**Toy quadcopter with camera**

**Who it is for and why**
- Children of 8 and over, and beginners, flying at home and outdoors in calm air. They want a live picture on a phone.
- The buyer is a toy importer supplying retail chains, and reopens the price every year. This is a cheap product: altitude hold is not wanted.

**Volume**
- 100,000 a year, in three body colours chosen late in each order.

**Size and mass**
- The craft gets a recess of 210 x 200 x 50 mm in a shared retail box.
- 75 g at most, ready to fly.

**Flight**
- 6 minutes on one 3.7 V battery, at no more than 10 W on average.
- Full lift at least 1.5 times the weight.
- Control at 25 m from the buyer's 2.4 GHz transmitter.
- Lights that show which end is the front.
- The picture's horizon looks level when the craft is level.

**Use and abuse**
- Survives a flat fall from a table, 0.75 m.
- A slow drift into a wall must not stop the propellers. Crash protection is not expected.
- Fingers can't reach the drive.
- A blocked rotor must not overheat anything.
- The user changes the battery without tools, and charges it on the buyer's USB charger, which has a BT2.0 socket.
- Propellers, and whatever shields them, are sold as spares and fitted at home.

**Standards**
- EN 71-1 and EN IEC 62115.

**Maker**
- A toy factory with its own toolroom, moulding, printing, packing and assembly lines. Suppliers nearby offer sheet metal, springs, electronics, turned parts, batteries, die-cut goods, motors and die castings.

**Design reasoning**

**What 60 grams asks of each rotor**

I set a design mass of 60 g, under the limit of 75 g. Each of four rotors then carries 15 g, or 0.147 N, in hover. The recess allows propellers of about 84 mm. Over that disc the air must move at 3.3 m/s, so the ideal power is 0.147 x 3.3 = 0.49 W. A moulded blade wastes about half, so I plan on 1.3 mN·m at 7,700 rpm, which is 1.05 W at each shaft.

The other load cases are the 0.75 m fall, a slow push on a guard, and the push of a user fitting a propeller.

**Gears, because a cheap motor is fast and weak**

The motor is a 7 x 16 mm coreless brushed type: 50,000 rpm unloaded at 3.7 V, 4 A when blocked. That gives 0.71 mN·m per ampere and 0.92 ohm.

- Driving the 84 mm propeller directly takes 1.3 / 0.71 = 1.8 A, and 1.8² x 0.92 = 3 W of heat in a 3 g motor. Four of them draw about 16 W, so this fails the 10 W limit.
- A 42 mm propeller driven directly doubles the air power. The four shafts then need 8.4 W, and motor losses take the total past 10 W.
- One spur stage of 13 and 48 teeth (3.69 to 1) cuts the motor's torque to 0.35 mN·m, 0.5 A and 0.23 W of heat.

I take the gears. With gear losses, camera and radio I budget 2.1 A in hover, or 7.8 W. At full power the motor's and propeller's curves cross near 10,400 rpm and 2.4 mN·m. Lift there is (10,400 / 7,700)² = 1.8 times the weight.

The teeth are module 0.3 at 9.3 mm centres. The pinion is PA6 and the wheel acetal, so they run dry. Tooth load is 2.4 / 7.2 = 0.33 N.

**Holding a rotor straight**

The shaft is 1.46 mm, of 420 stainless wire, cut to length, knurled, hardened and centreless ground. It runs in two bought sintered bronze bushes spanning 10.9 mm. Their 0.04 mm play lets a blade tip rise or drop by 0.04 x 42 / 10.9 = 0.15 mm. In flight the wheel's hub carries the lift against the lower bush.

The propeller is 0.07 mm tight on the shaft and needs no screw. I estimate 30 to 60 N to push it on. An anvil in the foot takes that push under the shaft's end, so the teeth don't. Propellers are polypropylene, which bends before it snaps. A raised dot marks the clockwise ones and their motor sleeves.

**One frame, with everything hung from it**

Separate arms would put a joint at the hull, where bending is greatest. I mould hull roof, arms, pods, rotor towers and motor sleeves as one ABS piece. It parts at a level seam 19.5 mm above the ground and needs no slides. The lower shell and four feet close it from below.

The feet stand under the pods, so in a flat fall only the body's weight bends the arms. Between foot and shell the upper half-arm works alone, so its flanks are 1.8 mm thick and a 1.6 mm web joins its two screw bosses. I estimate 28 to 40 MPa there in a fall from 0.85 m, the height of the EN 71-1 drop test. That is close to what ABS bears, and needs a drop test.

**Guards at the corners only**

Full hoops would add about 0.8 g per rotor (196 mm more of a 1.9 x 2.1 mm rim), and at 90 mm between rotors they would collide. I use arcs of 2 x (90 - 33) = 114 degrees, as the rear arms lie at 33, so that the rim meets a wall first from the side, from the front and from behind. Each arc has two spokes, 69 degrees apart. The rim stands 3 mm outside the blade tips and 4 mm below them. A 2 N push in line with one spoke gives 2 x 12.5 / 1.54 = 16 MPa at its root. On the rim's free end, 18 mm beyond a spoke, it gives 2 x 18 / 1.26 = 29 MPa. Each guard has two pegs and one screw, so it can be replaced at home.

**Battery, door and leads**

The cell is a 400 mAh pouch of 20 x 43 x 6.5 mm with a BT2.0 plug. It holds 1.48 Wh, and 6 minutes at 10 W takes 1.0 Wh. An open clip under the belly would leave the soft pouch bare to knocks, so the cell slides in from the tail, under the boards. Foam pads grip its flanks, and the straps leave 0.7 mm for swelling. A door swings up on two pins, and a sprung tongue in the belly holds it. Plug and socket come out on their leads.

**Plugs that fit only their own kind of header**

The flight board carries controller, six-axis sensor, receiver and four motor switches. The camera unit is bought, with its own Wi-Fi. Motor plugs have two poles, the lights' plug three and the camera's four, so none fits another kind's header. Motor leads run down the sleeves and along the hollow arms, and cross no moving joint.

A resettable fuse for each motor holds 1.5 A and trips at 3 A, against 1.1 A at full power and 4 A when blocked. Just below three quarters throttle a blocked motor draws almost 3 A, which may not trip the fuse, yet heats the motor with about 3² x 0.92 = 8 W. So the flight board also senses each motor's current. When one draws more than half its blocked current at the throttle set, for 0.3 s, the controller stops all four until the throttle is closed. A free rotor stays well below that, at 1.1 / 4 = 28% at full power. The slide switch cuts only the electronics; pull-downs then hold the motors off. A climb draws 4.8 A through a 9 A plug.

**Face and colour**

A glossy canopy carries the order's colour, so a colour change touches one moulding. A silver trim runs round the tail. The nose holds the camera and two tinted polycarbonate lenses, lit by a small board behind them. Four ribs keep the camera's block within about 1.3 degrees of square.

**Moulds and other processes**

At 100,000 a year every shaped plastic piece is injection moulded, mostly with 1 mm walls and drawn vertically. Only the lower shell and the nose need a slide, one each. Bores of propellers, wheels and pinions are gauged, since grip alone holds them. The foam pads are die cut.

**Putting it together and repairing it**

1. Press the bushes into the frame, then the motors with their pinions, then slip in the shafts with their wheels.
2. Fit lenses, camera and light board in the nose, and screw it on.
3. Add trim, video board and flight board, and plug in the leads.
4. Stick the foam pads in the lower shell, slide in the cell with its plug in the socket, lay the door in its bearings, and screw the shell on.
5. Screw on feet, guards and the canopy in the order's colour, and press on the propellers with the feet on the bench.

All 27 screws are one size, 1.4 x 4 mm. A wheel comes out with its shaft once the propeller and the foot are off. A motor can follow it, after the lower shell is opened to reach its plug.

**Check against the brief**

- Size, 210 x 200 x 50 mm: met, 188 x 184 x 44 mm.
- Mass, 75 g: met at the 60 g design mass. The pieces may add up to 65 g, still inside.
- 6 minutes at 10 W: met on paper in hover, with 7.8 W at 60 g and 7.8 x (65 / 60)^1.5 = 8.8 W at 65 g. A climb takes 4.8 x 3.7 = 18 W, so the average of a real flight is to be measured.
- Lift of 1.5 times the weight: 1.8 by calculation, 1.7 at 65 g. To be tested.
- Range of 25 m: to be tested, with a 31 mm quarter-wave aerial.
- Live picture on a phone: to be tested while the control runs, as both use 2.4 GHz.
- Front lights: met, with two lit lenses in the nose and none at the tail.
- BT2.0 plug: met, the bought cell carries one.
- Tool-free battery change: needs only a finger, but the latch isn't shown to last. Pressed to its stop, the tongue strains 1.5 x 1.6 x 1.3 / 13.4² = 1.7% at its root, which is much for ABS at every change. It must be made longer or thinner, then cycled.
- Late colour choice: met. Only the canopy changes, and only the propellers go on after it. Its screws go in from above, in view: driven from below they would lie above the flight board, and the colour would be fixed before that goes in.
- Level horizon: not shown yet. The drawn play allows about 1.3 degrees in the nose; moulding tolerances and the nose's seat must be added, and the camera's own error is to be tested.
- Fall from 0.75 m: to be tested; if an arm cracks, its flanks must be thickened.
- Slow drift into a wall: to be tested. I expect the rim to hold at about 0.35 m/s from the side, where a wall meets it close to a spoke. It stands 4.9 mm beyond the blades on all four sides; arcs of 69 degrees would leave 3 mm in front and only 1.7 mm behind. Walls in front and behind meet the rim 14 and 18 mm beyond a spoke, where it is weakest. How far it gives between and beyond its spokes is to be tested, and the rim made stiffer if a wall can reach a blade.
- Fingers: met for gears and motors. The legs are closed, as long hair could enter even a 2.2 mm window there; the widest openings left at the gear room are the motor leads' ducts, under 1.5 mm wide. Not met for the propellers, which stay open to touch: their edges must be rounded and a strike tested; if it hurts, each rotor needs a cage, which takes more than 90 mm between rotors. At 65 g its weight and drag may cost at most 1 - 1.5 / 1.68 = 11% of the lift, less the gear losses, which must be checked.
- Blocked rotor: not shown yet. In the 0.3 s before the cut-off a motor takes in 4² x 0.92 x 0.3 = 4.4 J, which warms its 3 g by about 3 degrees. The winding alone gets hotter, and a child may try again and again. The winding's temperature after repeated blocks must be worked out, and heating tested; if it is too high, the controller must enforce a pause.
- Home-fitted spares: met for guards. For propellers, repeated fitting is to be tested: at 60 N the shaft's 0.86 mm flat end presses on the anvil with about 100 MPa, so it will dent the ABS. Before release the anvil needs a steel cap, or the shaft a wider flat end; neither is in the model yet.
- EN 71-1 and EN IEC 62115: not met, and to be tested. A battery door that opens with a finger may be questioned, and must be settled before tooling. It needs a second catch, worked by hand at the same time but moved another way, so that one finger can't open both. Its place in the tail, its travel and its force have to be worked out.
- Price: not costed.

**Open blades, an easy door and a bare anvil**

The model that follows has neither rounded blade edges nor cages, and no second catch on the door. Its latch is still the short, thick one, and its anvil has no steel cap. Blades, door and anvil hold up its release.

design.py (build123d, millimetres) builds the pieces and their assembly, and ends with product, the parts list, where each made piece names the folder of its shop programs. Its other words: bodies: what moves as one, the first standing still; joins: how the copies of a body hold; joints: a tree, each at 0 in the pose drawn; after: joints that move first; holds_by: the pair that keeps a setting, or hand, or load; flexible: thin and springy; couples: gears, screws, belts and cables; cables: drawn only; order: each copy with the way it comes from, and how far; show: about six seconds of the product at work; limbs: a latch, tab or flap that bends as part of its piece; yearly: how many are made in a year; spec: the ratings, loads, sizes and flows of such a product; drives: what moves each axis; tools: tool points with their payload; balances: it walks, flies, swims or balances; tolerances: datums, sizes and fits that matter, by piece. Part 1 of 2:

FILE: design.py
"""Falcon toy quadcopter with camera: geared brushed rotors on a moulded X frame. The nose points to -y."""

import functools
import math
from bisect import bisect
from itertools import accumulate

from build123d import *


# Mouldings
WALL = 1.0
DRAFT = 2
SEAM = 19.5  # height of the joint between the frame above, and the lower shell and the feet below
SLIP = 0.2  # play of a peg, boss or lens in its moulded hole
CORNER_R, ROOT_R = 0.6, 0.4  # inside corners of frame and lower shell: between walls, and at the roots of ribs and bosses
OVERLAY_GAP = 0.1  # canopy and tail trim lie this far off the frame

# Rotors: side, end, angle of the arm from the x axis, angle of the blades, turn seen from above (1 is anticlockwise)
ROTOR_X, ROTOR_Y = 47, 45
FRONT_ARM_ANGLE, REAR_ARM_ANGLE = 38, 33
ROTORS = {
    "front left": (1, -1, FRONT_ARM_ANGLE, 51, -1),
    "front right": (-1, -1, FRONT_ARM_ANGLE, 138, 1),
    "rear right": (-1, 1, REAR_ARM_ANGLE, 27, -1),
    "rear left": (1, 1, REAR_ARM_ANGLE, 154, 1),
}

# Hull: y, half width, bottom, top, fullness above and below the seam
HULL = [
    (-17, 15.6, 8.5, 32.0, 3.1, 3.6),
    (-9, 14.9, 8.5, 32.4, 3.2, 5),
    (2, 13.2, 8.5, 32.4, 3.4, 6),
    (17, 14.5, 8.5, 31.9, 3.5, 6),
    (30, 12.9, 8.5, 30.5, 3.8, 6),
    (40, 12.9, 8.5, 29.0, 3.8, 6),
]
NOSE_TIP, NOSE_SECTION_FULLNESS = -36.3, (2.8, 2.3)
NOSE_FULLNESS = (3.3, 4.5, 2.6)  # of its sides, its underside and its top
NOSE_JOINT, TAIL, END_LEAN = -28, 36.5, 3
TAIL_SHOULDER, TAIL_CROWN = 26.5, (30.5, 32.5)  # the tail's chamfer: its foot, and a point of it (y, z)
TAIL_CORNER, TAIL_CORNER_FACES = (12.9, 36.5, 21.5), (1, 1, 0.55)  # the bevel on each corner of the tail

# Arm sections: distance from the rotor, half width, height of the ridge, height of the underside
ARM_AT_POD = (-9.3, 4.2, 23.9, 17.2)
ARM_AT_ROOT = (-48, 5.8, 25.5, 16.0)
ARM_BEVEL_TOP, ARM_BEVEL_UNDER, ARM_LEAN = 2.4, 1.3, 5
ARM_JOINT, ARM_JOINT_GAP = -21, 0.3  # the foot ends and the lower shell begins
ARM_FLANK, ARM_WEB = 1.8, 1.6  # side walls and middle web of the upper half

# Gear stage
MODULE, PRESSURE_ANGLE = 0.3, 20
PINION_THINNING, GEAR_THINNING = 0.02, 0.06
PINION_TEETH, PINION_SHIFT, GEAR_TEETH = 13, 0.4, 48
CENTRES = 9.3
GEAR_Z, GEAR_FACE, GEAR_WEB, GEAR_RIM_R, GEAR_HUB_D = 14.5, 1.9, 0.9, 5.8, 3.4
GEAR_HOLES, GEAR_HOLE_D, GEAR_HOLE_R = 5, 2.0, 3.8
PINION_Z, PINION_FACE, PINION_BORE = 14.3, 2.5, 0.94
BUSH_BORE, BUSH_D, BUSH_LENGTH, BUSH_PROUD, BUSH_PRESS = 1.5, 4, 2, 0.2, 0.08
SHAFT_PLAY, SHAFT_LENGTH, SHAFT_CHAMFER = 0.04, 24, 0.3
SHAFT_D = BUSH_BORE - SHAFT_PLAY
SHAFT_KNURLS = [(0.4, 4), (20.2, 23.6)]  # under the gear and the propeller; ground over, so that they pass the bushes
GEAR_PRESS, END_PLAY = 0.09, 0.4
PROPELLER_PRESS, PROPELLER_GRIP = 0.07, 3  # it goes on and off by hand, and slides before the gear does
PROPELLER_LIMITS, GEAR_LIMITS, PINION_LIMITS = (-0.03, 0.035), (-0.01, 0.055), (-0.03, 0.035)  # of the pressed bores, under and over
ANVIL_GAP, ANVIL_SIZE = 0.05, (1.6, 1.4)  # at rest, and while a propeller is pressed on, the shaft stands on an anvil in the foot

# Motor: 7 x 16 coreless can with a 1 mm shaft
MOTOR_D, MOTOR_LENGTH, MOTOR_SHAFT_D, MOTOR_SHAFT_OUT, MOTOR_NOSE_D = 7, 16, 1, 3.8, 2.5
MOTOR_Z, MOTOR_PRESS = 17.4, 0.08  # its front face
MOTOR_TOP = MOTOR_Z + MOTOR_LENGTH

# Pod
POD_R, LOBE_R, POD_TOP, POD_ROUND = 9, 6.2, 23.5, 2.2
TOWER_D, TOWER_TOP, TOWER_BORE = 6, 30, 2.6
SLEEVE_R, SLEEVE_TOP, LEAD_ROOM = 4.55, 35.4, 1.0
TOWER_RIBS = (0, 90, 135, 225, 270)
DUCT_ANGLES, DUCT_TOP, DUCT_WIDTH = (125, 235), 29, 1.5
LUG_AT, LUG_R, LUG_BOTTOM = 10.4, 1.7, 14.4
FOOT_SCREW_AT, SHELL_SCREW_AT, ARM_SEAT = -17.6, -31, 17.6

# Foot
CUP_BOTTOM, CUP_ROUND, LEG_BLEND = 12.2, 2.5, 2
LEG_TOP, LEG_TOP_AT, LEG_TIP_R = (9.0, 6.6), -2.6, 2.3  # half length and half width where it meets the cup
LEG_SOLE = 2.5

# Guard: the spoke's middle line (radius, height)
GUARD_R, GUARD_SPAN, GUARD_BAR, GUARD_RIM = 46, 69, 1.6, (1.9, 2.1)
GUARD_ARC = 2 * (90 - REAR_ARM_ANGLE)  # the rim runs on past its spokes, to stand out on the craft's sides and ends alike
GUARD_ROOT_DEPTH = 2.4  # a spoke deepens toward the pod, where a push on the rim bends it most
GUARD_SPOKE = [(9, POD_TOP + GUARD_ROOT_DEPTH / 2), (17, 24.9), (26, 26.1), (37, 30.5), (46, 37.2)]
GUARD_BRIDGE = 2.8
GUARD_PEG_R, GUARD_PEG_D, GUARD_PEG_LENGTH, GUARD_SCREW_AT = 6.2, 1.8, 3.8, 6.6

# Propeller: radius, leading edge, trailing edge, height of the leading edge, blade angle, thickness
BLADE = [
    (0, 1.7, -1.7, 43.0, 0, 1.3),
    (3, 2.0, -2.4, 43.3, 10, 1.2),
    (7, 2.5, -5.6, 43.5, 24, 1.1),
    (12, 2.7, -8.6, 43.5, 27, 1.0),
    (16, 2.7, -8.1, 43.5, 26, 1.0),
    (28, 2.5, -5.3, 43.6, 22, 0.95),
    (40, 2.2, -2.5, 43.7, 17, 0.9),
    (42, 1.4, -1.2, 43.5, 16, 0.9),
]
BLADE_EDGE, BLADE_CAMBER = 0.7, 0.04
HUB_D, HUB_TOP, HUB_CORE_D = 4.4, 44, 2.2
HUB_Z = TOWER_TOP + BUSH_PROUD + 0.5  # the hub seats on the shaft's end, clear of the upper bush
MARK_D, MARK_HEIGHT, MARK_ROW = 1.6, 0.25, 3  # a dot marks the clockwise propellers and their pods

# Canopy and tail trim: half outlines from above (x, y), lower edges from the side (y, z)
CANOPY_PLAN = [(19, -40), (19, -9), (12.6, 0), (8.7, 8), (7.9, 18), (6.8, 30)]
CANOPY_HEM = [(-42, 23.8), (-30, 23.8), (-23, 25.9), (-8, 25.9), (4, 28.6), (42, 28.6)]
CANOPY_BROW = [(9.5, 22), (6.3, 26.2)]  # the notch over the eyes (x, z)
BROW_LIP_WIDTH, BROW_LIP_HEIGHT = 1.1, 0.35
TRIM_PLAN = [(18, 3.5), (11.4, 3.5), (9.0, 8.1), (8.4, 15.5), (11.2, 18.5), (10.0, 32), (8.0, 34.2)]
TRIM_HEM = 25.9
TRIM_PEG, TRIM_PEG_D, TRIM_PEG_Z = (10.0, 11.5), 1.4, 28.0
CANOPY_SCREWS, CANOPY_LAND = [(0, -16.5, 31.7), (0, 23, 31)], 1.2  # driven from above: where each boss rests on the frame, and its thickness under the head

# Nose
EYE_X, EYE_Z, EYE_D, EYE_TIP, EYE_FLANGE_D, EYE_HOLLOW_D = 6.9, 19.8, 5, -36.3, 6, 2.8
EYE_SOCKET, EYE_SOCKET_DEPTH = (8.2, 6.2), 0.35
EYE_PLAY = 0.15  # between the flange and the light board
CAMERA_Z, BARREL_D, BARREL_TIP = 13.3, 7.6, -39.3
CHIN_WIDTH, CHIN_HEIGHT, CHIN_ROUND, CHIN_FRONT = 13, 9.8, 4.2, -36.6
CAMERA_BLOCK, CAMERA_BLOCK_DEPTH, CAMERA_LENS_D, CAMERA_PLAY = 6.5, 2.5, 5, 0.1
NOSE_SCREW, NOSE_SEAT, NOSE_LUG_WIDTH, NOSE_LUG_FLANGE = (7, -24.6), 23.8, 3.8, 3.2
LIGHT_BOARD_Y, LIGHT_BOARD_SIZE, LIGHT_SCREW_Z = -31.3, (19, 6), 20.3
LIGHT_WIRE, LIGHT_BOARD_CORNER = (2.6, -1.6), 1.5

# Screws
SCREW_D, SCREW_HEAD_D, SCREW_HEAD_HEIGHT, SCREW_LENGTH = 1.4, 2.7, 1.16, 4
PILOT_D, CLEAR_D, BOSS_D, PILOT_DEPTH = 1.1, 1.7, 3.0, 3.7
POST_CORE_TOP = 29.9  # the posts in the frame are cored out up to its roof

# Boards
BOARD_T = 0.8
FLIGHT_Z, FLIGHT_HALF, FLIGHT_FRONT, FLIGHT_REAR, FLIGHT_CORNER = 23.4, 10.5, -21, 26, 1
FLIGHT_SCREWS = [(8.1, -11.4), (-8.1, -11.4), (8.1, 16.4), (-8.1, 16.4)]
VIDEO_Z, VIDEO_SIZE, VIDEO_Y = 26.6, (17, 23), 2.5
VIDEO_SCREWS = [(-6.3, -6.8), (6.3, 11.8)]
# 1.25 mm wire-to-board headers, right angle: x and y of the mouth, the way it faces, poles
PITCH, SOCKET_DEPTH, SOCKET_HEIGHT, SOCKET_PIN_BACK, PLUG_OUT = 1.25, 5.5, 3.5, 4.45, 1.2
MOTOR_SOCKET_Y = {-1: -17.8, 1: 22.8}
SOCKETS = {name: (side * FLIGHT_HALF, MOTOR_SOCKET_Y[end], 90 - 90 * side, 2) for name, (side, end, *_) in ROTORS.items()}
# Motors have two poles, the eyes three (the middle one empty) and the camera unit four, so that no lead fits a header of another kind
SOCKETS.update({"lights": (0, FLIGHT_FRONT, -90, 3), "video": (0, FLIGHT_REAR, 90, 4)})
SUPPLY_PAD, AERIAL_PAD = (2.1, 14.6), (-8.6, 3.8)
RELIEF_X, RELIEF_D = 5.7, 1.4  # the supply leads are threaded through the board, which takes their pull
# SK12 slide switch, right angle: three pins, and two lugs that take the push of the finger
SWITCH_AT, SWITCH_SIZE, SWITCH_LEVER, SWITCH_TRAVEL, SWITCH_PITCH, SWITCH_LUG_PITCH = (8.3, 2.5), (8.6, 4.4, 4.7), (2, 4, 2), 2, 2, 8.2

# Battery bay and door
CELL_SIZE, CELL_FRONT, CELL_Z, CELL_HEAD = (20, 43, 6.5), -21, 10.5, 4
CELL_REAR, CELL_TOP = CELL_FRONT + CELL_SIZE[1], CELL_Z + CELL_SIZE[2]
CELL_SWELL = 0.7  # room under the straps for a pouch that has aged and grown by a tenth
BAY_HALF, BAY_TOP, BAY_STRAPS, STRAP_SIZE = 10.3, CELL_TOP + CELL_SWELL, (-5, 10), 1.6
BAY_GUIDES, GUIDE_LAND, GUIDE_TOP, GUIDE_RAMP, RUNNER_X = (12.6, 30.5), 2, 15, 30, 6.4
GUIDE_CORE_AT, GUIDE_CORE_D, GUIDE_CORE_DEPTH = (12.1, 11.9), 1.5, 3
PAD_SIZE, PAD_CORNER, PAD_AT, PAD_SQUEEZE = (10, 5, 2), 0.5, (2.5, 14.8), 0.5  # a foam pad grips each flank of the cell (y, z)
PAD_LAND = CELL_SIZE[0] / 2 + PAD_SIZE[2] - PAD_SQUEEZE
HINGE_Y, HINGE_PIN_D, HINGE_PIN_LENGTH, DOOR_T, DOOR_GAP, DOOR_OPENS = 34.3, 2, 2.2, 1.4, 0.25, 100
GRIP_Z, GRIP_WIDTH, GRIP_OUT = 14, 8, 1.9
BELLY = HULL[-1][2]
LATCH_ROOT, LATCH_TIP, LATCH_HALF, LATCH_T, LATCH_SLIT, LATCH_BARB, LATCH_BENDS = 24, 37.4, 4.5, 1.6, 0.9, 0.7, 5.5
LATCH_PAD, LATCH_CHEEK, LATCH_STOP, LATCH_STOP_GAP = 10.5, 2, (3, 1.4), 1.3
LATCH_Z, LATCH_TOP = BELLY + 0.05, BELLY + WALL + DOOR_GAP + LATCH_BARB
TAB_WIDTH, TAB_T, TAB_STUCK, TAB_FOLD = 8, 0.15, 15, 5
# BT2.0 plug and socket, 1 mm solid pins: section, lengths of the plug's grip, its nose and the socket; the pair lies across the bay behind the cell
COUPLING_SECTION, COUPLING_LENGTHS, COUPLING_PITCH, SUPPLY_LEAD_D = (4, 6.4), (5, 4, 8), 2, 1.2
COUPLING_AT = (1.5, 30.6, CELL_Z + COUPLING_SECTION[1] / 2)

UP = (Align.CENTER, Align.CENTER, Align.MIN)
DOWN = (Align.CENTER, Align.CENTER, Align.MAX)


def tan(degrees):
    return math.tan(math.radians(degrees))


def polar(radius, degrees):
    return radius * math.cos(math.radians(degrees)), radius * math.sin(math.radians(degrees))


def mirrored(half):
    """A whole outline from its half at +x."""
    return [*half, *((-x, y) for x, y in reversed(half))]


def pod_place(name):
    """A pod's own frame: the rotor on z, the arm along -x."""
    side, end, angle = ROTORS[name][:3]
    x, y = polar(1, angle)
    return Location((side * ROTOR_X, end * ROTOR_Y, 0), (0, 0, math.degrees(math.atan2(end * y, side * x))))


PODS = [pod_place(name) for name in ROTORS]
TURNS = [row[4] for row in ROTORS.values()]


# Shapes that several pieces share


def even(rows, count):
    """Rows at even steps, on curves that pass through the given ones and never overshoot them."""
    steps = [math.hypot(b[0] - a[0], max(abs(v - u) for u, v in zip(a[1:4], b[1:4]))) for a, b in zip(rows, rows[1:])]
    rates = [[(v - u) / h for u, v in zip(a, b)] for a, b, h in zip(rows, rows[1:], steps)]
    slopes = [rates[0], *([2 * p * q / (p + q) if p * q > 0 else 0 for p, q in zip(a, b)] for a, b in zip(rates, rates[1:])), rates[-1]]
    out = []
    for i in range(count):
        s, k = i * sum(steps) / (count - 1), 0
        while k < len(steps) - 1 and s > steps[k]:
            s, k = s - steps[k], k + 1
        t, h = s / steps[k], steps[k]
        out.append([(1 + 2 * t) * (1 - t) ** 2 * a + t * (1 - t) ** 2 * h * p + t * t * (3 - 2 * t) * b + t * t * (t - 1) * h * q for a, b, p, q in zip(rows[k], rows[k + 1], slopes[k], slopes[k + 1])])
    return out


def hull_arch(y, half, rise, fullness, base):
    """Half of a hull section: an arch from +x to -x that leans in from its base by the draft."""
    lean = tan(DRAFT) * abs(rise)
    turns = [k * math.pi / 400 for k in range(401)]
    heights = [math.sin(t) ** (2 / fullness) if 0 < k < 400 else 0 for k, t in enumerate(turns)]
    fine = [Vector((half - lean * h) * math.copysign(abs(math.cos(t)) ** (2 / fullness), math.cos(t)), y, base + rise * h) for t, h in zip(turns, heights)]
    run = [0, *accumulate((b - a).length for a, b in zip(fine, fine[1:]))]
    spots = [(bisect(run, s := run[-1] * k / 16) - 1, s) for k in range(1, 16)]
    points = [fine[0], *(fine[i] + (fine[i + 1] - fine[i]) * ((s - run[i]) / (run[i + 1] - run[i])) for i, s in spots), fine[-1]]
    ways = [Vector(-lean, 0, way * rise).normalized() * (run[-1] / 16) for way in (1, -1)]
    return Edge.make_spline(points, ways, parameters=list(range(17)), scale=False)


@functools.cache
def hull(inset=0.0, side=0, past=0.0):
    """The body, inset from its outer face. side 1 or -1: only what lies above or below the seam, and past it by so much."""
    rows = [(y, half - inset, bottom + inset, top - inset, *fullness) for y, half, bottom, top, *fullness in HULL]
    y, half, bottom, top, *fullness = rows[0]
    depth = y - NOSE_TIP - inset
    dome = []
    for t in (0.997, 0.985, 0.96, 0.92, 0.86, 0.78, 0.68, 0.55, 0.4, 0.2):
        wide, deep, high = [(1 - t**n) ** (1 / n) for n in NOSE_FULLNESS]
        section = [a + (b - a) * min(t / 0.68, 1) for a, b in zip(fullness, NOSE_SECTION_FULLNESS)]
        dome.append((y - depth * t, half * wide, SEAM + (bottom - SEAM) * deep, SEAM + (top - SEAM) * high, *section))
    sections = []
    for y, half, bottom, top, upper, lower in even(dome + rows, 34):
        base = SEAM - side * past
        arches = {1: hull_arch(y, half, top - base, upper, base), -1: hull_arch(y, half, bottom - base, lower, base)}
        sections.append(Wire([arches[side], Edge.make_line((-half, y, base), (half, y, base))] if side else list(arches.values())))
    return Solid.make_loft(sections)


def across(outline, half=40):
    """A side outline (y, z), drawn out across the craft."""
    with BuildPart() as prism:
        with BuildSketch(Plane.YZ):
            Polygon(*outline)
        extrude(amount=half, both=True)
    return prism.part


def behind_nose(play=0.0):
    """All that lies behind the nose's rim, which leans back."""
    y, lean = NOSE_JOINT - play, 20 * tan(END_LEAN)
    return across([(y - lean, SEAM - 20), (50, SEAM - 20), (50, SEAM + 20), (y + lean, SEAM + 20)])


def before_tail(inset=0.0):
    """All that lies ahead of the tail's leaning, chamfered end."""
    lean = tan(END_LEAN)
    shoulder = (TAIL - (TAIL_SHOULDER - SEAM) * lean, TAIL_SHOULDER)
    crown = tuple(a + 2 * (b - a) for a, b in zip(shoulder, TAIL_CROWN))
    with BuildPart() as limit:
        with BuildSketch(Plane.YZ):
            Polygon((-50, 0), (TAIL - SEAM * lean, 0), (TAIL, SEAM), shoulder, crown, (-50, crown[1]))
            if inset:
                offset(amount=-inset, kind=Kind.INTERSECTION)
        extrude(amount=40, both=True)
        fillet(limit.edges().filter_by(Axis.X).sort_by_distance((0, *shoulder))[0], 4 - inset)
        for way in (1, -1):
            at, out = [Vector(way * x, y, z) for x, y, z in (TAIL_CORNER, TAIL_CORNER_FACES)]
            split(bisect_by=Plane(at, z_dir=out).offset(-inset), keep=Keep.BOTTOM)
    return limit.part


def arm_size(x):
    """Half width, ridge and underside of the arm at x."""
    t = (x - ARM_AT_POD[0]) / (ARM_AT_ROOT[0] - ARM_AT_POD[0])
    return [a + t * (b - a) for a, b in zip(ARM_AT_POD[1:], ARM_AT_ROOT[1:])]


def arm(side, inset=0.0, start=ARM_AT_POD[0], end=ARM_AT_ROOT[0]):
    """The upper (1) or lower (-1) half of an arm: leaning flanks, bevels and a flat ridge. With inset, the room inside."""
    with BuildPart() as half_arm:
        for x in (start, end):
            half, ridge, underside = arm_size(x)
            rise, bevel = (ridge - SEAM, ARM_BEVEL_TOP) if side > 0 else (SEAM - underside, ARM_BEVEL_UNDER)
            flank = ARM_FLANK if inset and side > 0 else inset
            half, rise, bevel, past = half - flank, rise - inset, bevel + 0.4 * inset - flank, inset
            shoulder = half - (rise - bevel) * tan(ARM_LEAN)
            outline = [(half + past * tan(ARM_LEAN), -past), (shoulder, rise - bevel), (shoulder - bevel, rise)]
            with BuildSketch(Plane.YZ.offset(x)) as section:
                Polygon(*mirrored([(y, SEAM + side * z) for y, z in outline]))
                if not inset:
                    fillet(section.vertices().filter_by(lambda v: abs(v.Y - SEAM) > 0.1), 1.0)
        loft(ruled=True)
    return half_arm.part


def arm_end(x, way):
    """Cuts a lower half arm off at x with draft; way: the side that goes."""
    with BuildPart() as beyond:
        with BuildSketch(Plane.XZ):
            Polygon(*[(x + way * (z - SEAM) * tan(END_LEAN), z) for z in (10, 22)], (x + way * 3, 22), (x + way * 3, 10))
        extrude(amount=8, both=True)
    return beyond.part


def pod_outline(inset=0.0):
    """A drop shape round the gear and the motor."""
    angle = 90 + math.degrees(math.asin((POD_R - LOBE_R) / CENTRES))
    big, small = POD_R - inset, LOBE_R - inset
    (ax, ay), (bx, by) = polar(big, angle), polar(small, angle)
    with BuildSketch() as outline:
        with BuildLine():
            ThreePointArc((ax, -ay), (big, 0), (ax, ay))
            Line((ax, ay), (bx - CENTRES, by))
            ThreePointArc((bx - CENTRES, by), (-CENTRES - small, 0), (bx - CENTRES, -by))
            Line((bx - CENTRES, -by), (ax, -ay))
        make_face()
    return outline.sketch


def pod_dome(height, radius, inset=0.0):
    """The pod's dome above the seam, or with a negative height the foot's cup below it. With inset, the room inside."""
    way = math.copysign(1, height)
    with BuildPart() as dome:
        outline = Pos(0, 0, SEAM - way * inset) * pod_outline(inset * (1 - tan(DRAFT)))
        extrude(outline, abs(height), dir=(0, 0, way), taper=DRAFT)
        fillet(dome.faces().sort_by(Axis.Z)[-1 if way > 0 else 0].edges(), radius - inset)
    return dome.part


def post(diameter, start, end, draft=0.75):
    """A round boss on z that has the diameter at its free end, start, and grows by the draft toward its root, end."""
    with BuildPart() as boss:
        with BuildSketch(Plane.XZ):
            Polygon((0, start), (diameter / 2, start), (diameter / 2 + abs(end - start) * tan(draft), end), (0, end))
        revolve()
    return boss.part


def pilot_hole(mouth, way=1, depth=PILOT_DEPTH):
    """The cored hole for a self-tapping screw, from the height mouth upward (way 1) or downward."""
    return post(PILOT_D + 0.04 - 2 * depth * tan(0.65), mouth + way * depth, mouth - way * 0.2, 0.65)


def rib(outline, thickness, draft=0.75):
    """A rib in the xz plane between its first two points (x, z), its free edge, and the other two, its root."""
    with BuildPart() as web:
        for (x0, z), (x1, _) in (outline[:2], outline[2:]):
            with BuildSketch(Plane.XY.offset(z)):
                with Locations(((x0 + x1) / 2, 0)):
                    Rectangle(abs(x1 - x0), thickness + 2 * abs(z - outline[0][1]) * tan(draft))
        loft(ruled=True)
    return web.part


def lug(end, flare=0.0):
    """The ear for the screw on a pod's outer side, from the seam to the height end; flare widens its root."""
    with BuildPart() as ear:
        with BuildSketch(Plane.XY.offset(SEAM)):
            SlotCenterPoint((LUG_AT - 2, 0), (LUG_AT, 0), 2 * LUG_R)
            if flare:
                Polygon((LUG_AT - 3, -LUG_R - flare), (LUG_AT + 0.7, 0.3 - LUG_R), (LUG_AT + 0.7, LUG_R - 0.3), (LUG_AT - 3, LUG_R + flare))
        extrude(amount=end - SEAM, taper=1)
    return ear.part


def arm_screw_socket(x):
    """A boss in a lower half arm, whose socket locates the frame's boss; and the holes in it."""
    boss = post(BOSS_D + SLIP + 2 * WALL, SEAM, arm_size(x)[2] + 0.6)
    holes = [post(BOSS_D + SLIP + 0.1, ARM_SEAT + WALL, SEAM + 1, 3), post(SCREW_HEAD_D + 0.4, ARM_SEAT, 15), post(CLEAR_D, 15, SEAM, 0)]
    return Pos(x, 0) * boss, [Pos(x, 0) * hole for hole in holes]


def lead_groove():
    """The groove for a motor lead beside the can; it breaks out as a window above the duct."""
    top = MOTOR_TOP + LEAD_ROOM - 0.1
    with BuildPart() as groove:
        for z, reach, narrower in ((POD_TOP - 2, 4.95, 0), (DUCT_TOP, 4.85, 0.14), (top, 4.55, 0.72)):
            with BuildSketch(Plane.XY.offset(z)):
                with Locations((1.5, 0)):
                    Rectangle(reach - 1.5, DUCT_WIDTH - narrower, align=(Align.MIN, Align.CENTER))
        loft(ruled=True)
    return groove.part


def crush_rib():
    """A narrow rib in the motor's seat: it rises from the bore by a lead-in, and grips the can."""
    grip, back = (MOTOR_D - MOTOR_PRESS) / 2, MOTOR_D / 2 + 0.45
    with BuildPart() as ridge:
        for z, face, width in ((POD_TOP + 0.3, back - 0.1, 0.3), (POD_TOP + 1.2, grip, 0.33), (MOTOR_TOP + 0.2, grip, 0.63)):
            with BuildSketch(Plane.XY.offset(z)):
                with Locations((face, 0)):
                    Rectangle(back - face, width, align=(Align.MIN, Align.CENTER))
        loft(ruled=True)
    return ridge.part


def hand_mark(sunk):
    """The dot of the clockwise hand; it stands on z = 0 and reaches so far into the face below."""
    with BuildPart() as dot:
        with Locations((0, 0, MARK_HEIGHT)):
            Cone(MARK_D / 2 + MARK_HEIGHT + sunk, MARK_D / 2, MARK_HEIGHT + sunk, align=DOWN)
    return dot.part


DUCTS = [Location((-CENTRES, 0, 0), (0, 0, angle)) for angle in DUCT_ANGLES]
GUARD_PEGS = [polar(GUARD_PEG_R, way * GUARD_SPAN / 2) for way in (1, -1)]


@functools.cache
def frame_arm():
    """One arm of the frame with its pod, rotor tower and motor sleeve, in the pod's frame."""
    roof = POD_TOP - WALL
    with BuildPart() as limb:
        add(pod_dome(POD_TOP - SEAM, POD_ROUND))
        # Motor sleeve, with a duct for each lead; sleeve and arm are blended into the pod
        with Locations((-CENTRES, 0)):
            add(post(2 * SLEEVE_R, SLEEVE_TOP, POD_TOP - 2, draft=1))
        fillet(limb.edges(Select.NEW), CORNER_R)
        add(arm(1))
        fillet(limb.edges(Select.NEW), CORNER_R)
        fillet(limb.faces().sort_by(Axis.Z)[-1].edges(), 0.8)
        with Locations(*DUCTS):
            with Locations((4.05, 0)):
                add(post(3.4, DUCT_TOP, POD_TOP - 2.6))
        add(lug(SEAM + WALL, flare=2))
        add([pod_dome(POD_TOP - SEAM, POD_ROUND, WALL), arm(1, WALL, end=ARM_AT_ROOT[0] - 1)], mode=Mode.SUBTRACT)
        # Rotor tower, braced to the sleeve and to the pod
        add([post(TOWER_D, TOWER_TOP, roof + 0.5), post(TOWER_D, SEAM, roof + 0.5)])
        fillet(limb.edges(Select.NEW), CORNER_R)
        add(rib([(-2, TOWER_TOP - 1), (-5.4, TOWER_TOP - 1), (-2, roof + 0.5), (-5.4, roof + 0.5)], WALL))
        for angle in TOWER_RIBS:
            add(rib([(2, TOWER_TOP - 1), (3.5, TOWER_TOP - 1), (2, roof + 0.5), (4.5, roof + 0.5)], WALL), rotation=(0, 0, angle))
        # Sockets for the guard's pegs, screw bosses, and two pilots for the foot
        with Locations(*GUARD_PEGS):
            add([post(GUARD_PEG_D + 2 * WALL, POD_TOP, POD_TOP - 2), post(GUARD_PEG_D + 2 * WALL, SEAM, POD_TOP - 2)])
        with Locations((GUARD_SCREW_AT, 0)):
            add([post(BOSS_D, POD_TOP, POD_TOP - 2), post(BOSS_D, SEAM, POD_TOP - 2)])
        add(pod_dome(POD_TOP - SEAM, POD_ROUND, WALL / 2) & rib([(GUARD_SCREW_AT - 1, SEAM), (POD_R, SEAM), (GUARD_SCREW_AT - 1.05, POD_TOP), (POD_R, POD_TOP)], 2 * (GUARD_PEGS[0][1] + WALL)))
        # A web between the arm's bosses, where the upper half alone carries the pod
        add(arm(1, WALL / 2) & rib([(FOOT_SCREW_AT, SEAM), (SHELL_SCREW_AT, SEAM), (FOOT_SCREW_AT, ARM_AT_ROOT[2]), (SHELL_SCREW_AT, ARM_AT_ROOT[2])], ARM_WEB))
        fillet(limb.edges(Select.NEW).sort_by(SortBy.LENGTH)[-2:], ROOT_R)
        for x, turn in ((FOOT_SCREW_AT, 180), (SHELL_SCREW_AT, 0)):
            with Locations((x, 0)):
                add(post(BOSS_D, ARM_SEAT + WALL, arm_size(x)[1] - 0.5), rotation=(0, 0, turn))
        pilot = POD_R - WALL - 0.15
        for angle in (90, 270):
            add(rib([(pilot - 1.1, SEAM - 1.2), (pilot - 0.25, SEAM - 1.2), (pilot - 1.15, SEAM), (pilot, SEAM)], WALL), rotation=(0, 0, angle))
            add(rib([(pilot - 1.15, SEAM), (pilot + 0.4, SEAM), (pilot - 1.25, roof + 0.2), (pilot + 0.15, roof + 0.2)], WALL + 0.04), rotation=(0, 0, angle))
        # Seats of the bushes: a lead-in, six crush flats and a shoulder
        seat, depth, mid = BUSH_D / 2 + 0.05, BUSH_LENGTH - BUSH_PROUD, TOWER_BORE / 2
        with BuildSketch(Plane.XZ):
            Polygon((0, SEAM), (seat + 0.1, SEAM), (seat - 0.15, SEAM + 0.35), (mid + 0.1, SEAM + depth), (mid, TOWER_TOP - depth), (seat - 0.15, TOWER_TOP - 0.35), (seat + 0.1, TOWER_TOP), (0, TOWER_TOP))
        revolve(mode=Mode.SUBTRACT)
        with BuildSketch(Plane.XY.offset(SEAM), Plane.XY.offset(TOWER_TOP - depth)):
            Circle(seat)
            RegularPolygon((BUSH_D - BUSH_PRESS) / 2, 6, major_radius=False, mode=Mode.INTERSECT)
        extrude(amount=depth, mode=Mode.SUBTRACT)
        # Seat of the 7 mm motor can: a drafted bore with three crush ribs, a shoulder for its rim, and room for the leads
        bore = MOTOR_D / 2
        with BuildSketch(Plane.XZ.shift_origin((-CENTRES, 0, 0))) as motor_seat:
            Polygon((0, roof - 1), (bore + 0.5, roof - 1), (bore + 0.35, roof + 0.8), (bore + 0.19, roof + 1.4), (bore + 0.04, MOTOR_TOP), (bore - 0.6, MOTOR_TOP),
                    (bore - 0.7, MOTOR_TOP + LEAD_ROOM), (0, MOTOR_TOP + LEAD_ROOM))
            fillet(motor_seat.vertices().group_by(Axis.Y)[-1].sort_by(Axis.X)[-1], CORNER_R)
        revolve(axis=Axis((-CENTRES, 0, 0), (0, 0, 1)), mode=Mode.SUBTRACT)
        with Locations((-CENTRES, 0)):
            with PolarLocations(0, 3, 60):
                add(crush_rib())
        with Locations(*DUCTS):
            add(lead_groove(), mode=Mode.SUBTRACT)
        # The guard's sockets, each with a lead-in, and the hole for its screw
        with Locations(*GUARD_PEGS):
            add(post(GUARD_PEG_D + SLIP - 0.05, POD_TOP, SEAM - 1), mode=Mode.SUBTRACT)
        with Locations(*[(x, y, POD_TOP) for x, y in GUARD_PEGS]):
            Cone(GUARD_PEG_D / 2, GUARD_PEG_D / 2 + 0.3, 0.45, align=DOWN, mode=Mode.SUBTRACT)
        with Locations((GUARD_SCREW_AT, 0)):
            add(pilot_hole(POD_TOP, -1, POD_TOP - SEAM + 0.1), mode=Mode.SUBTRACT)
        for x in (FOOT_SCREW_AT, SHELL_SCREW_AT):
            with Locations((x, 0)):
                add(pilot_hole(ARM_SEAT + WALL, depth=arm_size(x)[1] - ARM_SEAT - 2 * WALL), mode=Mode.SUBTRACT)
        with Locations((LUG_AT, 0, SEAM)):
            Cylinder(CLEAR_D / 2, WALL, align=UP, mode=Mode.SUBTRACT)
    return limb.part


def both_sides(x, y):
    return [(x, y), (-x, y)]


def hinge_bearing():
    """Half of it lies in the frame and half in the lower shell."""
    with BuildPart() as bearing:
        with Locations((0, HINGE_Y, SEAM)):
            Cylinder(HINGE_PIN_D / 2 + 0.1, 30, rotation=(0, 90, 0))
    return bearing.part


def door_relief():
    """The notch in the frame's tail whose edge stops the open door."""
    edge = SEAM + DOOR_T / 2 + 0.05 + (TAIL - HINGE_Y) * tan(DOOR_OPENS - 90)
    return across([(HINGE_Y, SEAM - 1), (TAIL + 1, SEAM - 1), (TAIL + 1, edge), (HINGE_Y, edge)], HULL[-1][1] - WALL - 0.12)


def switch_notch():
    slot = SWITCH_LEVER[0] + SWITCH_TRAVEL + 1
    top = FLIGHT_Z - SWITCH_SIZE[2] / 2 + SWITCH_LEVER[2] / 2 + 0.5
    outline = [(SWITCH_AT[1] + y, z) for y, z in mirrored([(slot / 2 + 0.2, SEAM - 1), (slot / 2, top)])]
    return Pos(13, 0, 0) * across(outline, 2.5)


# Moulded pieces


def make_frame():
    with BuildPart() as frame:
        add(hull(0, 1))
        add(behind_nose(), mode=Mode.INTERSECT)
        add(before_tail(), mode=Mode.INTERSECT)
        with Locations(*PODS):
            add(frame_arm())
        # Each arm is blended into the hull's outer skin
        skin = frame.faces().sort_by(SortBy.AREA)[-2:].filter_by(GeomType.BSPLINE)[-1].edges()
        fillet([edge for edge in frame.edges(Select.NEW) if edge in skin], CORNER_R)
        add(hull(WALL, 1, 1) & before_tail(WALL), mode=Mode.SUBTRACT)
        with Locations(*PODS):
            add(arm(1, WALL, start=SHELL_SCREW_AT - 3), mode=Mode.SUBTRACT)
        # Posts for the boards, the nose and the canopy
        seats = [(x, y, FLIGHT_Z + BOARD_T) for x, y in FLIGHT_SCREWS] + [(x, y, VIDEO_Z + BOARD_T) for x, y in VIDEO_SCREWS] + [(x, y, NOSE_SEAT + WALL) for x, y in both_sides(*NOSE_SCREW)]
        posts = [Pos(x, y) * post(BOSS_D, z, 34) for x, y, z in seats] + [Pos(x, y) * post(BOSS_D + WALL, z - PILOT_DEPTH, 34) for x, y, z in CANOPY_SCREWS]
        add(hull(WALL / 2, 1).intersect(Compound(posts)).solids())
        fillet(frame.edges(Select.NEW), ROOT_R)
        for x, y, z in seats:
            with Locations((x, y)):
                add(pilot_hole(z, depth=max(PILOT_DEPTH, POST_CORE_TOP - z)), mode=Mode.SUBTRACT)
        with Locations(*CANOPY_SCREWS):
            add([post(BOSS_D + SLIP, 0, 4), pilot_hole(0, -1, PILOT_DEPTH + 0.1)], mode=Mode.SUBTRACT)
        with Locations(*both_sides(*TRIM_PEG)):
            add(post(TRIM_PEG_D + SLIP, TRIM_PEG_Z - 2, 34, 0), mode=Mode.SUBTRACT)
        add([hinge_bearing(), door_relief(), switch_notch()], mode=Mode.SUBTRACT)
        add([pod * Pos(-CENTRES, 0, SLEEVE_TOP) * hand_mark(0.2) for pod, turn in zip(PODS, TURNS) if turn < 0])
    return frame.part


def bay_wall(y, top, thickness):
    """A wall across the belly at y."""
    return Pos(0, y) * rib([(-16, top), (16, top), (-16, 8), (16, 8)], thickness)


def bay_slot(y):
    """An air slot in the belly, under 3 mm wide; the steel that makes it also forms a strap's underside and the lead-in on its rear edge."""
    half, flare, lead_in = STRAP_SIZE / 2 + 0.12, (BAY_TOP - 7) * tan(3), 0.7
    side = [(y - half - flare, 7), (y + half + flare, 7), (y + half - 0.04, BAY_TOP + lead_in), (y + half - lead_in, BAY_TOP), (y - half, BAY_TOP)]
    return across(side) & Pos(0, y) * rib([(-BAY_HALF, BAY_TOP + 1), (BAY_HALF, BAY_TOP + 1), (-BAY_HALF - flare - 0.05, 6.5), (BAY_HALF + flare + 0.05, 6.5)], 6)


def bay_guide(y, way):
    """A guide beside the cell, with a ramp toward the door that leads the pouch in from the wall."""
    reach = 4
    with BuildPart() as guide:
        with BuildSketch(Plane.XY.offset(BELLY)):
            outline = [(BAY_HALF, y - GUIDE_LAND), (BAY_HALF + reach, y - GUIDE_LAND), (BAY_HALF + reach, y + reach / tan(GUIDE_RAMP)), (BAY_HALF, y)]
            Polygon(*[(way * u, v) for u, v in outline][::way])
        extrude(amount=GUIDE_TOP - BELLY, taper=0.75)
    return guide.part


@functools.cache
def shell_arm_room():
    """The room in a lower half arm, rounded where it meets the end wall."""
    with BuildPart() as room:
        add(arm(-1, WALL, start=ARM_JOINT))
        add(arm_end(ARM_JOINT - ARM_JOINT_GAP - WALL, 1), mode=Mode.SUBTRACT)
        fillet(room.edges(Select.NEW).sort_by(Axis.Z)[:-1], CORNER_R)
    return room.part


def make_lower_shell():
    """Belly, battery bay and the arms' undersides."""
    with BuildPart() as shell:
        add(hull(0, -1))
        add(behind_nose(), mode=Mode.INTERSECT)
        add(before_tail(), mode=Mode.INTERSECT)
        with Locations(*PODS):
            add(arm(-1, start=ARM_JOINT + 1) - arm_end(ARM_JOINT - ARM_JOINT_GAP, 1))
        fillet(shell.edges(Select.NEW), CORNER_R)
        add(hull(WALL, -1, 1), mode=Mode.SUBTRACT)
        # Bay: a wall that takes the cell's whole front end, and two straps over the cell
        for y, top, thickness, root in ((CELL_FRONT - WALL / 2 - 0.1, CELL_TOP, WALL, CORNER_R), *[(y, BAY_TOP + STRAP_SIZE, STRAP_SIZE, ROOT_R) for y in BAY_STRAPS]):
            add(hull(WALL / 2, -1) & bay_wall(y, top, thickness))
            fillet(shell.edges(Select.NEW).sort_by(SortBy.LENGTH)[-2:], root)
        with Locations(*PODS):
            add(shell_arm_room(), mode=Mode.SUBTRACT)
        boss, holes = arm_screw_socket(SHELL_SCREW_AT)
        with Locations(*PODS):
            add(boss)
        fillet(shell.edges(Select.NEW), ROOT_R)
        with Locations(*PODS):
            add(holes, mode=Mode.SUBTRACT)
        # A thick floor at the latch's root, lands for the foam pads, and ramped guides
        ribs = [bay_wall(LATCH_ROOT - LATCH_PAD / 2 + 0.2, LATCH_Z + LATCH_T, LATCH_PAD)]
        land_top = PAD_AT[1] + PAD_SIZE[1] / 2 + 0.2
        for way in (1, -1):
            ribs += [Pos(0, sum(BAY_STRAPS) / 2) * rib([(way * (PAD_LAND + 0.03), land_top), (way * 16, land_top), (way * (PAD_LAND - 0.07), 8), (way * 16, 8)], BAY_STRAPS[1] - BAY_STRAPS[0])]
            ribs += [bay_guide(y, way) for y in BAY_GUIDES]
        add([hull(WALL / 2, -1) & solid for solid in ribs])
        # The inner guides are cored, so that the flank does not sink
        with Locations(*both_sides(*GUIDE_CORE_AT)):
            add(post(GUIDE_CORE_D, GUIDE_TOP - GUIDE_CORE_DEPTH, GUIDE_TOP + 0.1), mode=Mode.SUBTRACT)
        # Two runners carry the cell over the latch, and stop the door
        runner = [(CELL_FRONT - WALL / 2, 9.3), (HINGE_Y - DOOR_T / 2, 9.3), (HINGE_Y - DOOR_T / 2 - 0.03, CELL_Z), (CELL_FRONT - WALL / 2, CELL_Z)]
        with Locations(*both_sides(RUNNER_X, 0)):
            add(across(runner, WALL / 2))
        add([*map(bay_slot, BAY_STRAPS), hinge_bearing()], mode=Mode.SUBTRACT)
        # The door's latch: a tongue between two slits, with a square barb and a ramp that a fingernail presses down
        with Locations((0, LATCH_ROOT, BELLY - 1)):
            Box(2 * (LATCH_HALF + LATCH_SLIT), LATCH_TIP - LATCH_ROOT, 3, align=(Align.CENTER, Align.MIN, Align.MIN), mode=Mode.SUBTRACT)
        sill, hook, back = HINGE_Y - DOOR_T / 2 - DOOR_GAP, HINGE_Y + DOOR_T / 2 + DOOR_GAP, LATCH_Z + WALL
        add(across([(LATCH_ROOT, LATCH_Z), (LATCH_TIP, LATCH_Z), (LATCH_TIP, back), (LATCH_TIP - 0.5, back), (hook + 0.4, LATCH_TOP), (hook, LATCH_TOP), (hook, back),
                    (sill, back), (sill - 1.5, LATCH_Z + LATCH_T), (LATCH_ROOT, LATCH_Z + LATCH_T)], LATCH_HALF))
        # A bar between two cheeks stops the tongue's tip before it takes a set
        stop_front, stop_top = LATCH_TIP - LATCH_STOP[0], LATCH_Z - LATCH_STOP_GAP
        skid, inside = stop_top - LATCH_STOP[1], BELLY + 0.7
        with Locations(*both_sides(LATCH_HALF + LATCH_SLIT + LATCH_CHEEK / 2, 0)):
            add(across([(stop_front - 6, inside), (stop_front, skid), (LATCH_TIP, skid), (LATCH_TIP, back), (hook, back), (hook, inside)], LATCH_CHEEK / 2))
        add(across([(stop_front, skid), (LATCH_TIP, skid), (LATCH_TIP, stop_top), (stop_front, stop_top)], LATCH_HALF + LATCH_SLIT))
    return shell.part


def brow_notch(wider=0.0):
    """The notch over the eyes, drawn out forward."""
    with BuildPart() as notch:
        with BuildSketch(Plane.XZ.offset(-NOSE_JOINT)) as brow:
            Polygon(*mirrored(CANOPY_BROW))
            fillet(brow.vertices().group_by(Axis.Y)[-1], 2)
            if wider:
                offset(amount=wider)
        extrude(amount=-CANOPY_HEM[0][0] + NOSE_JOINT)
    return notch.part


def canopy_underside():
    """All that lies below the canopy's hem and in the notch over the eyes."""
    return across([*CANOPY_HEM, (CANOPY_HEM[-1][0], 10), (CANOPY_HEM[0][0], 10)]) + brow_notch()


def overlay():
    """The skin that canopy and tail trim are cut from."""
    outer, inner = -OVERLAY_GAP - WALL, -OVERLAY_GAP
    return (hull(outer, 1) & before_tail(outer)) - (hull(inner, 1) & before_tail(inner))


def make_canopy():
    with BuildPart() as canopy:
        add(overlay())
        with BuildSketch(Plane.XY.offset(SEAM)) as plan:
            Polygon(*mirrored(CANOPY_PLAN))
            fillet(plan.vertices().group_by(Axis.Y)[-1], 3)
            fillet(plan.vertices().filter_by_position(Axis.Y, -1, 20), 14)
        extrude(amount=16, mode=Mode.INTERSECT)
        # A raised lip runs round the notch
        add((hull(-OVERLAY_GAP - WALL - BROW_LIP_HEIGHT, 1) & brow_notch(BROW_LIP_WIDTH)) - hull(-OVERLAY_GAP - WALL / 2, 1))
        add(canopy_underside(), mode=Mode.SUBTRACT)
        # Screw bosses
        bosses = [Pos(x, y) * post(BOSS_D, z, 35) for x, y, z in CANOPY_SCREWS]
        add(hull(-OVERLAY_GAP - WALL / 2, 1).intersect(Compound(bosses)).solids())
        with Locations(*CANOPY_SCREWS):
            add([post(CLEAR_D, -1, 3, 0), post(SCREW_HEAD_D + 0.4, CANOPY_LAND, 4)], mode=Mode.SUBTRACT)
    return canopy.part


def make_tail_trim():
    with BuildPart() as trim:
        add(overlay())
        with BuildSketch(Plane.XY.offset(TRIM_HEM)):
            Polygon(*mirrored([(TRIM_PLAN[0][0], 42), *TRIM_PLAN])[::-1])
        extrude(amount=10, mode=Mode.INTERSECT)
        # Locating pegs
        pegs = [Pos(x, y) * post(TRIM_PEG_D, TRIM_PEG_Z, 35, 0) for x, y in both_sides(*TRIM_PEG)]
        add(hull(-OVERLAY_GAP - WALL / 2, 1).intersect(Compound(pegs)).solids())
    return trim.part


def forward(y):
    """A plane across the craft at y, looking ahead; its own y is up."""
    return Plane.XZ.offset(-y)


def chin(inset=0.0):
    """The camera's housing under the eyes. With inset, the room inside."""
    with BuildPart() as housing:
        with BuildSketch(forward(NOSE_JOINT + 1 + inset)):
            with Locations((0, CAMERA_Z)):
                RectangleRounded(CHIN_WIDTH + 0.6 - 2 * inset, CHIN_HEIGHT + 0.6 - 2 * inset, CHIN_ROUND + 0.3 - inset)
        extrude(amount=NOSE_JOINT + 1 - CHIN_FRONT, taper=DRAFT)
        if not inset:
            fillet(housing.faces().sort_by(Axis.Y)[0].edges(), 0.9)
    return housing.part


def along_y(x, z, shape):
    """Lays a shape that was built on z along y, through (x, z)."""
    return Plane((x, 0, z), (1, 0, 0), (0, 1, 0)) * shape


def eye_oval(x, y, wider=0.0):
    """An oval round an eye, drawn out forward from y."""
    with BuildPart() as oval:
        for at, more in ((y, wider), (NOSE_TIP - 1, wider + (y - NOSE_TIP + 1) * tan(1))):
            with BuildSketch(forward(at)):
                with Locations((x, EYE_Z)):
                    Ellipse(EYE_SOCKET[0] / 2 + more, EYE_SOCKET[1] / 2 + more)
        loft()
    return oval.part


def camera_key(way):
    """A rib beside the camera's square block, with a lead-in; built on z, which along_y turns into y."""
    face, root = way * (CAMERA_BLOCK + CAMERA_PLAY) / 2, CHIN_FRONT + WALL
    knee, edge, wall = root + CAMERA_BLOCK_DEPTH - 0.7, root + CAMERA_BLOCK_DEPTH - 0.2, way * CHIN_WIDTH / 2
    return rib([(face, knee), (wall, knee), (face, root - 0.3), (wall, root - 0.3)], WALL, 0) + rib([(face + way * 0.4, edge), (wall, edge), (face, knee), (wall, knee)], WALL, 0)


def make_nose():
    flange = LIGHT_BOARD_Y - WALL
    with BuildPart() as nose:
        add(hull(0))
        # Each eye lies in a shallow oval socket
        add([eye_oval(x, flange) - hull(EYE_SOCKET_DEPTH) for x in (EYE_X, -EYE_X)], mode=Mode.SUBTRACT)
        add(chin())
        add(behind_nose(0.05), mode=Mode.SUBTRACT)
        add([hull(WALL), chin(WALL)], mode=Mode.SUBTRACT)
        # Camera barrel
        add(along_y(0, CAMERA_Z, post(BARREL_D, BARREL_TIP, CHIN_FRONT + 0.5, DRAFT)))
        fillet(nose.faces().sort_by(Axis.Y)[0].edges(), 0.5)
        # Seats of the eyes, boss for the light board, and two lugs that are screwed to the frame
        inside = [eye_oval(x, flange, WALL / 2) for x in (EYE_X, -EYE_X)]
        inside += [along_y(0, LIGHT_SCREW_Z, post(BOSS_D, LIGHT_BOARD_Y, NOSE_TIP))]
        lug_end = NOSE_SCREW[1] + NOSE_LUG_WIDTH / 2
        tongue = rib([(-NOSE_LUG_WIDTH / 2, lug_end), (NOSE_LUG_WIDTH / 2, lug_end), (-NOSE_LUG_WIDTH / 2 - 0.2, NOSE_TIP), (NOSE_LUG_WIDTH / 2 + 0.2, NOSE_TIP)], WALL - 0.04, 0.6)
        inside += [along_y(x, NOSE_SEAT + WALL / 2, tongue) for x, _ in both_sides(*NOSE_SCREW)]
        # A flange stiffens each lug, on the inboard side of its post
        edge, tall = NOSE_SCREW[0] - NOSE_LUG_WIDTH / 2 - WALL / 2 + 0.1, NOSE_LUG_FLANGE
        flange_rib = rib([(-WALL / 2, lug_end), (WALL / 2, lug_end), (-WALL / 2 - 0.14, NOSE_TIP), (WALL / 2 + 0.14, NOSE_TIP)], tall - 0.04, 0.6)
        inside += [along_y(x, NOSE_SEAT + tall / 2, flange_rib) for x in (edge, -edge)]
        add(hull(WALL / 2).intersect(Compound(inside)).solids())
        # Four ribs hold the camera's block square, so that the horizon is level
        add([chin(WALL / 2) & along_y(0, CAMERA_Z + z, camera_key(way)) for way in (1, -1) for z in poles(2, CAMERA_BLOCK - 3)])
        with Locations(*both_sides(*NOSE_SCREW)):
            add(post(CLEAR_D, NOSE_SEAT - 1, NOSE_SEAT + 2, 0), mode=Mode.SUBTRACT)
        add([along_y(x, EYE_Z, post(EYE_D + SLIP, flange + 0.2, NOSE_TIP - 1)) for x in (EYE_X, -EYE_X)], mode=Mode.SUBTRACT)
        add(along_y(0, CAMERA_Z, post(CAMERA_LENS_D + SLIP, CHIN_FRONT + WALL + 0.2, BARREL_TIP - 1)), mode=Mode.SUBTRACT)
        add(along_y(0, LIGHT_SCREW_Z, pilot_hole(LIGHT_BOARD_Y, -1)), mode=Mode.SUBTRACT)
    return nose.part


def make_eye_lens():
    """Its flange lies on z = 0, the dome looks along z."""
    length, flange, r = LIGHT_BOARD_Y - EYE_PLAY - EYE_TIP, WALL - EYE_PLAY, EYE_D / 2
    with BuildPart() as lens:
        with BuildSketch(Plane.XZ):
            with BuildLine():
                Polyline((0, length - 1.2), (EYE_HOLLOW_D / 2 - 0.1, length - 1.6), (EYE_HOLLOW_D / 2, 0), (EYE_FLANGE_D / 2, 0), (EYE_FLANGE_D / 2, flange), (r, flange), (r - 0.04, length - 0.9))
                TangentArc((0, length), (r - 0.04, length - 0.9), tangent=(1, 0))
                Line((0, length), (0, length - 1.2))
            make_face()
        revolve()
    return lens.part


def leg(inset=0.0):
    """The cone under the gear cup, which leans out from below the motor to the rotor's axis."""
    with BuildPart() as cone:
        for x, z, radii in ((LEG_TOP_AT, CUP_BOTTOM + 0.6, LEG_TOP), (0.3, 0, (LEG_TIP_R + 0.1, LEG_TIP_R))):
            with BuildSketch(Plane.XY.offset(z + inset)):
                with Locations((x, 0)):
                    Ellipse(*[r - 0.74 * inset for r in radii])
        loft()
        fillet(cone.faces().sort_by(Axis.Z)[0].edges(), 2.0 - inset)
    return cone.part


def make_foot():
    """Gear cover and leg, in the pod's frame."""
    with BuildPart() as foot:
        add(pod_dome(CUP_BOTTOM - SEAM, CUP_ROUND))
        add(leg())
        fillet(foot.edges(Select.NEW), LEG_BLEND)
        add(arm(-1, start=-CENTRES - 2, end=ARM_JOINT - 1) - arm_end(ARM_JOINT, -1))
        add(lug(LUG_BOTTOM))
        add([pod_dome(CUP_BOTTOM - SEAM, CUP_ROUND, WALL), leg(WALL)], mode=Mode.SUBTRACT)
        add(arm(-1, WALL, start=-CENTRES - 2, end=ARM_JOINT) - arm_end(ARM_JOINT + WALL, -1), mode=Mode.SUBTRACT)
        # The anvil under the rotor shaft: a fin that stands on the leg's sole and leans on its outer wall
        top, half = GEAR_Z - ANVIL_GAP, ANVIL_SIZE[0] / 2
        fin = rib([(-half, top), (half, top), (-half - 0.4, WALL), (POD_R, WALL)], ANVIL_SIZE[1], 0.6)
        add([fin & (leg(WALL / 2) + post(2 * POD_R, CUP_BOTTOM, SEAM)), leg(WALL / 2) & post(2 * POD_R, LEG_SOLE, 0)])
        boss, holes = arm_screw_socket(FOOT_SCREW_AT)
        add(boss)
        add(holes, mode=Mode.SUBTRACT)
        with Locations((LUG_AT, 0)):
            add(pilot_hole(SEAM, -1), mode=Mode.SUBTRACT)
        # Two ledges keep the motor up in its sleeve, and their cheeks back the can against the gears' thrust
        seat, cheek = MOTOR_Z - 0.3, MOTOR_D / 2 + 0.12
        ledge = rib([(2.7, seat), (LOBE_R, seat), (2.6, CUP_BOTTOM), (LOBE_R, CUP_BOTTOM)], WALL)
        ledge += rib([(cheek, seat + 1.2), (LOBE_R, seat + 1.2), (cheek - 0.02, seat), (LOBE_R, seat)], WALL - 0.03)
        ledge += rib([(cheek + 0.4, seat + 1.8), (LOBE_R, seat + 1.8), (cheek, seat + 1.2), (LOBE_R, seat + 1.2)], WALL - 0.046)
        add([pod_dome(CUP_BOTTOM - SEAM, CUP_ROUND, WALL / 2) & (duct * ledge) for duct in DUCTS])
    return foot.part


def make_guard():
    """A third of a hoop on two swept-up spokes, in the pod's frame."""
    half, (tip_r, tip_z) = GUARD_BAR / 2, GUARD_SPOKE[-1]
    hub, root_r = GUARD_PEG_R, GUARD_SPOKE[0][0]
    depths = [(GUARD_ROOT_DEPTH + (GUARD_BAR - GUARD_ROOT_DEPTH) * ((r - root_r) / (tip_r - root_r)) ** 2) * (1 + 0.2 * ((r - root_r) / (tip_r - root_r)) ** 2) for r, _ in GUARD_SPOKE]
    with BuildPart() as guard:
        # The dish that the spokes lie in, and the rim
        with BuildSketch(Plane.XZ):
            with BuildLine():
                for way in (1, -1):
                    edge = Spline(*[(r, z + way * depth / 2) for (r, z), depth in zip(GUARD_SPOKE, depths)], tangents=((1, 0), (1, 0.9)))
                    Polyline(edge @ 0, (3, (edge @ 0).Y), (3, GUARD_SPOKE[0][1]))
                    Polyline(edge @ 1, (tip_r + 2, (edge @ 1).Y), (tip_r + 2, tip_z))
            make_face()
        revolve()
        with BuildSketch():
            with PolarLocations(0, 2, -GUARD_SPAN / 2, 2 * GUARD_SPAN):
                with Locations((hub, 0)):
                    Rectangle(GUARD_R - hub, GUARD_BAR, align=(Align.MIN, Align.CENTER))
                    Circle(GUARD_PEG_D / 2 + 0.7)
            with BuildLine():
                bridge = CenterArc((0, 0), hub, -GUARD_SPAN / 2, GUARD_SPAN)
            trace(bridge, GUARD_BRIDGE)
            with Locations((GUARD_SCREW_AT, 0)):
                Circle(SCREW_HEAD_D / 2 + 0.45)
                Circle(CLEAR_D / 2, mode=Mode.SUBTRACT)
        extrude(amount=HUB_TOP, mode=Mode.INTERSECT)
        span = GUARD_ARC + 2 * math.degrees((half + 0.1) / GUARD_R)
        with BuildSketch(Plane.XZ.rotated((0, 0, -span / 2))) as rim:
            with Locations((tip_r, tip_z)):
                RectangleRounded(*GUARD_RIM, 0.45)
        revolve(rim.sketch, revolution_arc=span)
        # Seat of the screw's head, and pegs
        with Locations((GUARD_SCREW_AT, 0)):
            add(post(SCREW_HEAD_D + 1, POD_TOP + WALL, POD_TOP + 3, 3), mode=Mode.SUBTRACT)
        with Locations(*[(x, y, POD_TOP + 0.5) for x, y in GUARD_PEGS]):
            Cylinder(GUARD_PEG_D / 2, GUARD_PEG_LENGTH + 0.5, align=DOWN)
        chamfer(guard.edges().group_by(Axis.Z)[0], 0.3)
    return guard.part


def blade_line(row):
    """Trailing edge, middle and leading edge of a blade section's mean line (y, z)."""
    _, lead, trail, z, angle, _ = row
    low = z - (lead - trail) * tan(angle)
    return (trail, low), ((lead + trail) / 2, (z + low) / 2 + BLADE_CAMBER * (lead - trail)), (lead, z)


BLADE_ROWS = even(BLADE, 24)


def make_anticlockwise_propeller():
    with BuildPart() as blade:
        for row in BLADE_ROWS:
            line, halves = blade_line(row), (BLADE_EDGE / 2, row[5] / 2, BLADE_EDGE / 2)
            with BuildSketch(Plane.YZ.offset(row[0])):
                with BuildLine():
                    back, face = [ThreePointArc(*[(y, z + way * t) for (y, z), t in zip(line, halves)]) for way in (1, -1)]
                    Line(back @ 0, face @ 0)
                    Line(back @ 1, face @ 1)
                make_face()
        loft()
        split(bisect_by=Plane.YZ.offset(0.5))
    with BuildPart() as propeller:
        with BuildSketch(Plane.XZ):
            Polygon((0, HUB_Z), (HUB_D / 2 - 0.12, HUB_Z), (HUB_D / 2, HUB_TOP - 2.8), (HUB_D / 2, HUB_TOP), (0, HUB_TOP))
        revolve()
        with PolarLocations(0, 2):
            add(blade.part)
        # The bore guides the shaft, grips only its knurled end, and seats on it
        guide, bore, shaft_top = BUSH_BORE / 2, (SHAFT_D - PROPELLER_PRESS) / 2, GEAR_Z + SHAFT_LENGTH
        grip = shaft_top - SHAFT_CHAMFER - PROPELLER_GRIP
        with BuildSketch(Plane.XZ):
            Polygon((0, HUB_Z), (guide + 0.3, HUB_Z), (guide, HUB_Z + 0.5), (guide, grip - 0.3), (bore, grip), (bore, shaft_top), (0, shaft_top))
        revolve(mode=Mode.SUBTRACT)
        add(post(HUB_CORE_D - 0.2, shaft_top + WALL, HUB_TOP + 1, 1), mode=Mode.SUBTRACT)
    return propeller.part


def make_clockwise_propeller():
    with BuildPart() as propeller:
        add(mirror(make_anticlockwise_propeller(), Plane.XZ, mode=Mode.PRIVATE))
        # The dot on the root of each blade
        radius, *_, angle, thickness = BLADE[MARK_ROW]
        y, z = blade_line(BLADE[MARK_ROW])[1]
        with PolarLocations(0, 2):
            add(Location((radius, -y, z + thickness / 2), (-angle, 0, 0)) * hand_mark(thickness / 2))
    return propeller.part


def gear_outline(teeth, thinning, shift=0.0):
    """Involute teeth; the first is centred on +x."""
    pitch = MODULE * teeth / 2
    base, tip, root = pitch * math.cos(math.radians(PRESSURE_ANGLE)), pitch + MODULE * (1 + shift), pitch - MODULE * (1.25 - shift)
    involute = lambda r: math.degrees(math.tan(a := math.acos(min(base / r, 1))) - a)
    at_pitch = math.degrees((MODULE * (math.pi / 2 + 2 * shift * tan(PRESSURE_ANGLE)) - thinning) / 2 / pitch)
    flank = [(r, at_pitch + involute(pitch) - involute(r)) for r in (root, (root + tip) / 2, tip)]
    with BuildSketch() as outline:
        with BuildLine():
            for k in range(teeth):
                middle = 360 * k / teeth
                rising, falling = [ThreePointArc(*[polar(r, middle + way * a) for r, a in flank]) for way in (-1, 1)]
                Line(rising @ 1, falling @ 1)
                Line(falling @ 0, polar(root, middle + 360 / teeth - flank[0][1]))
        make_face()
    return outline.sketch
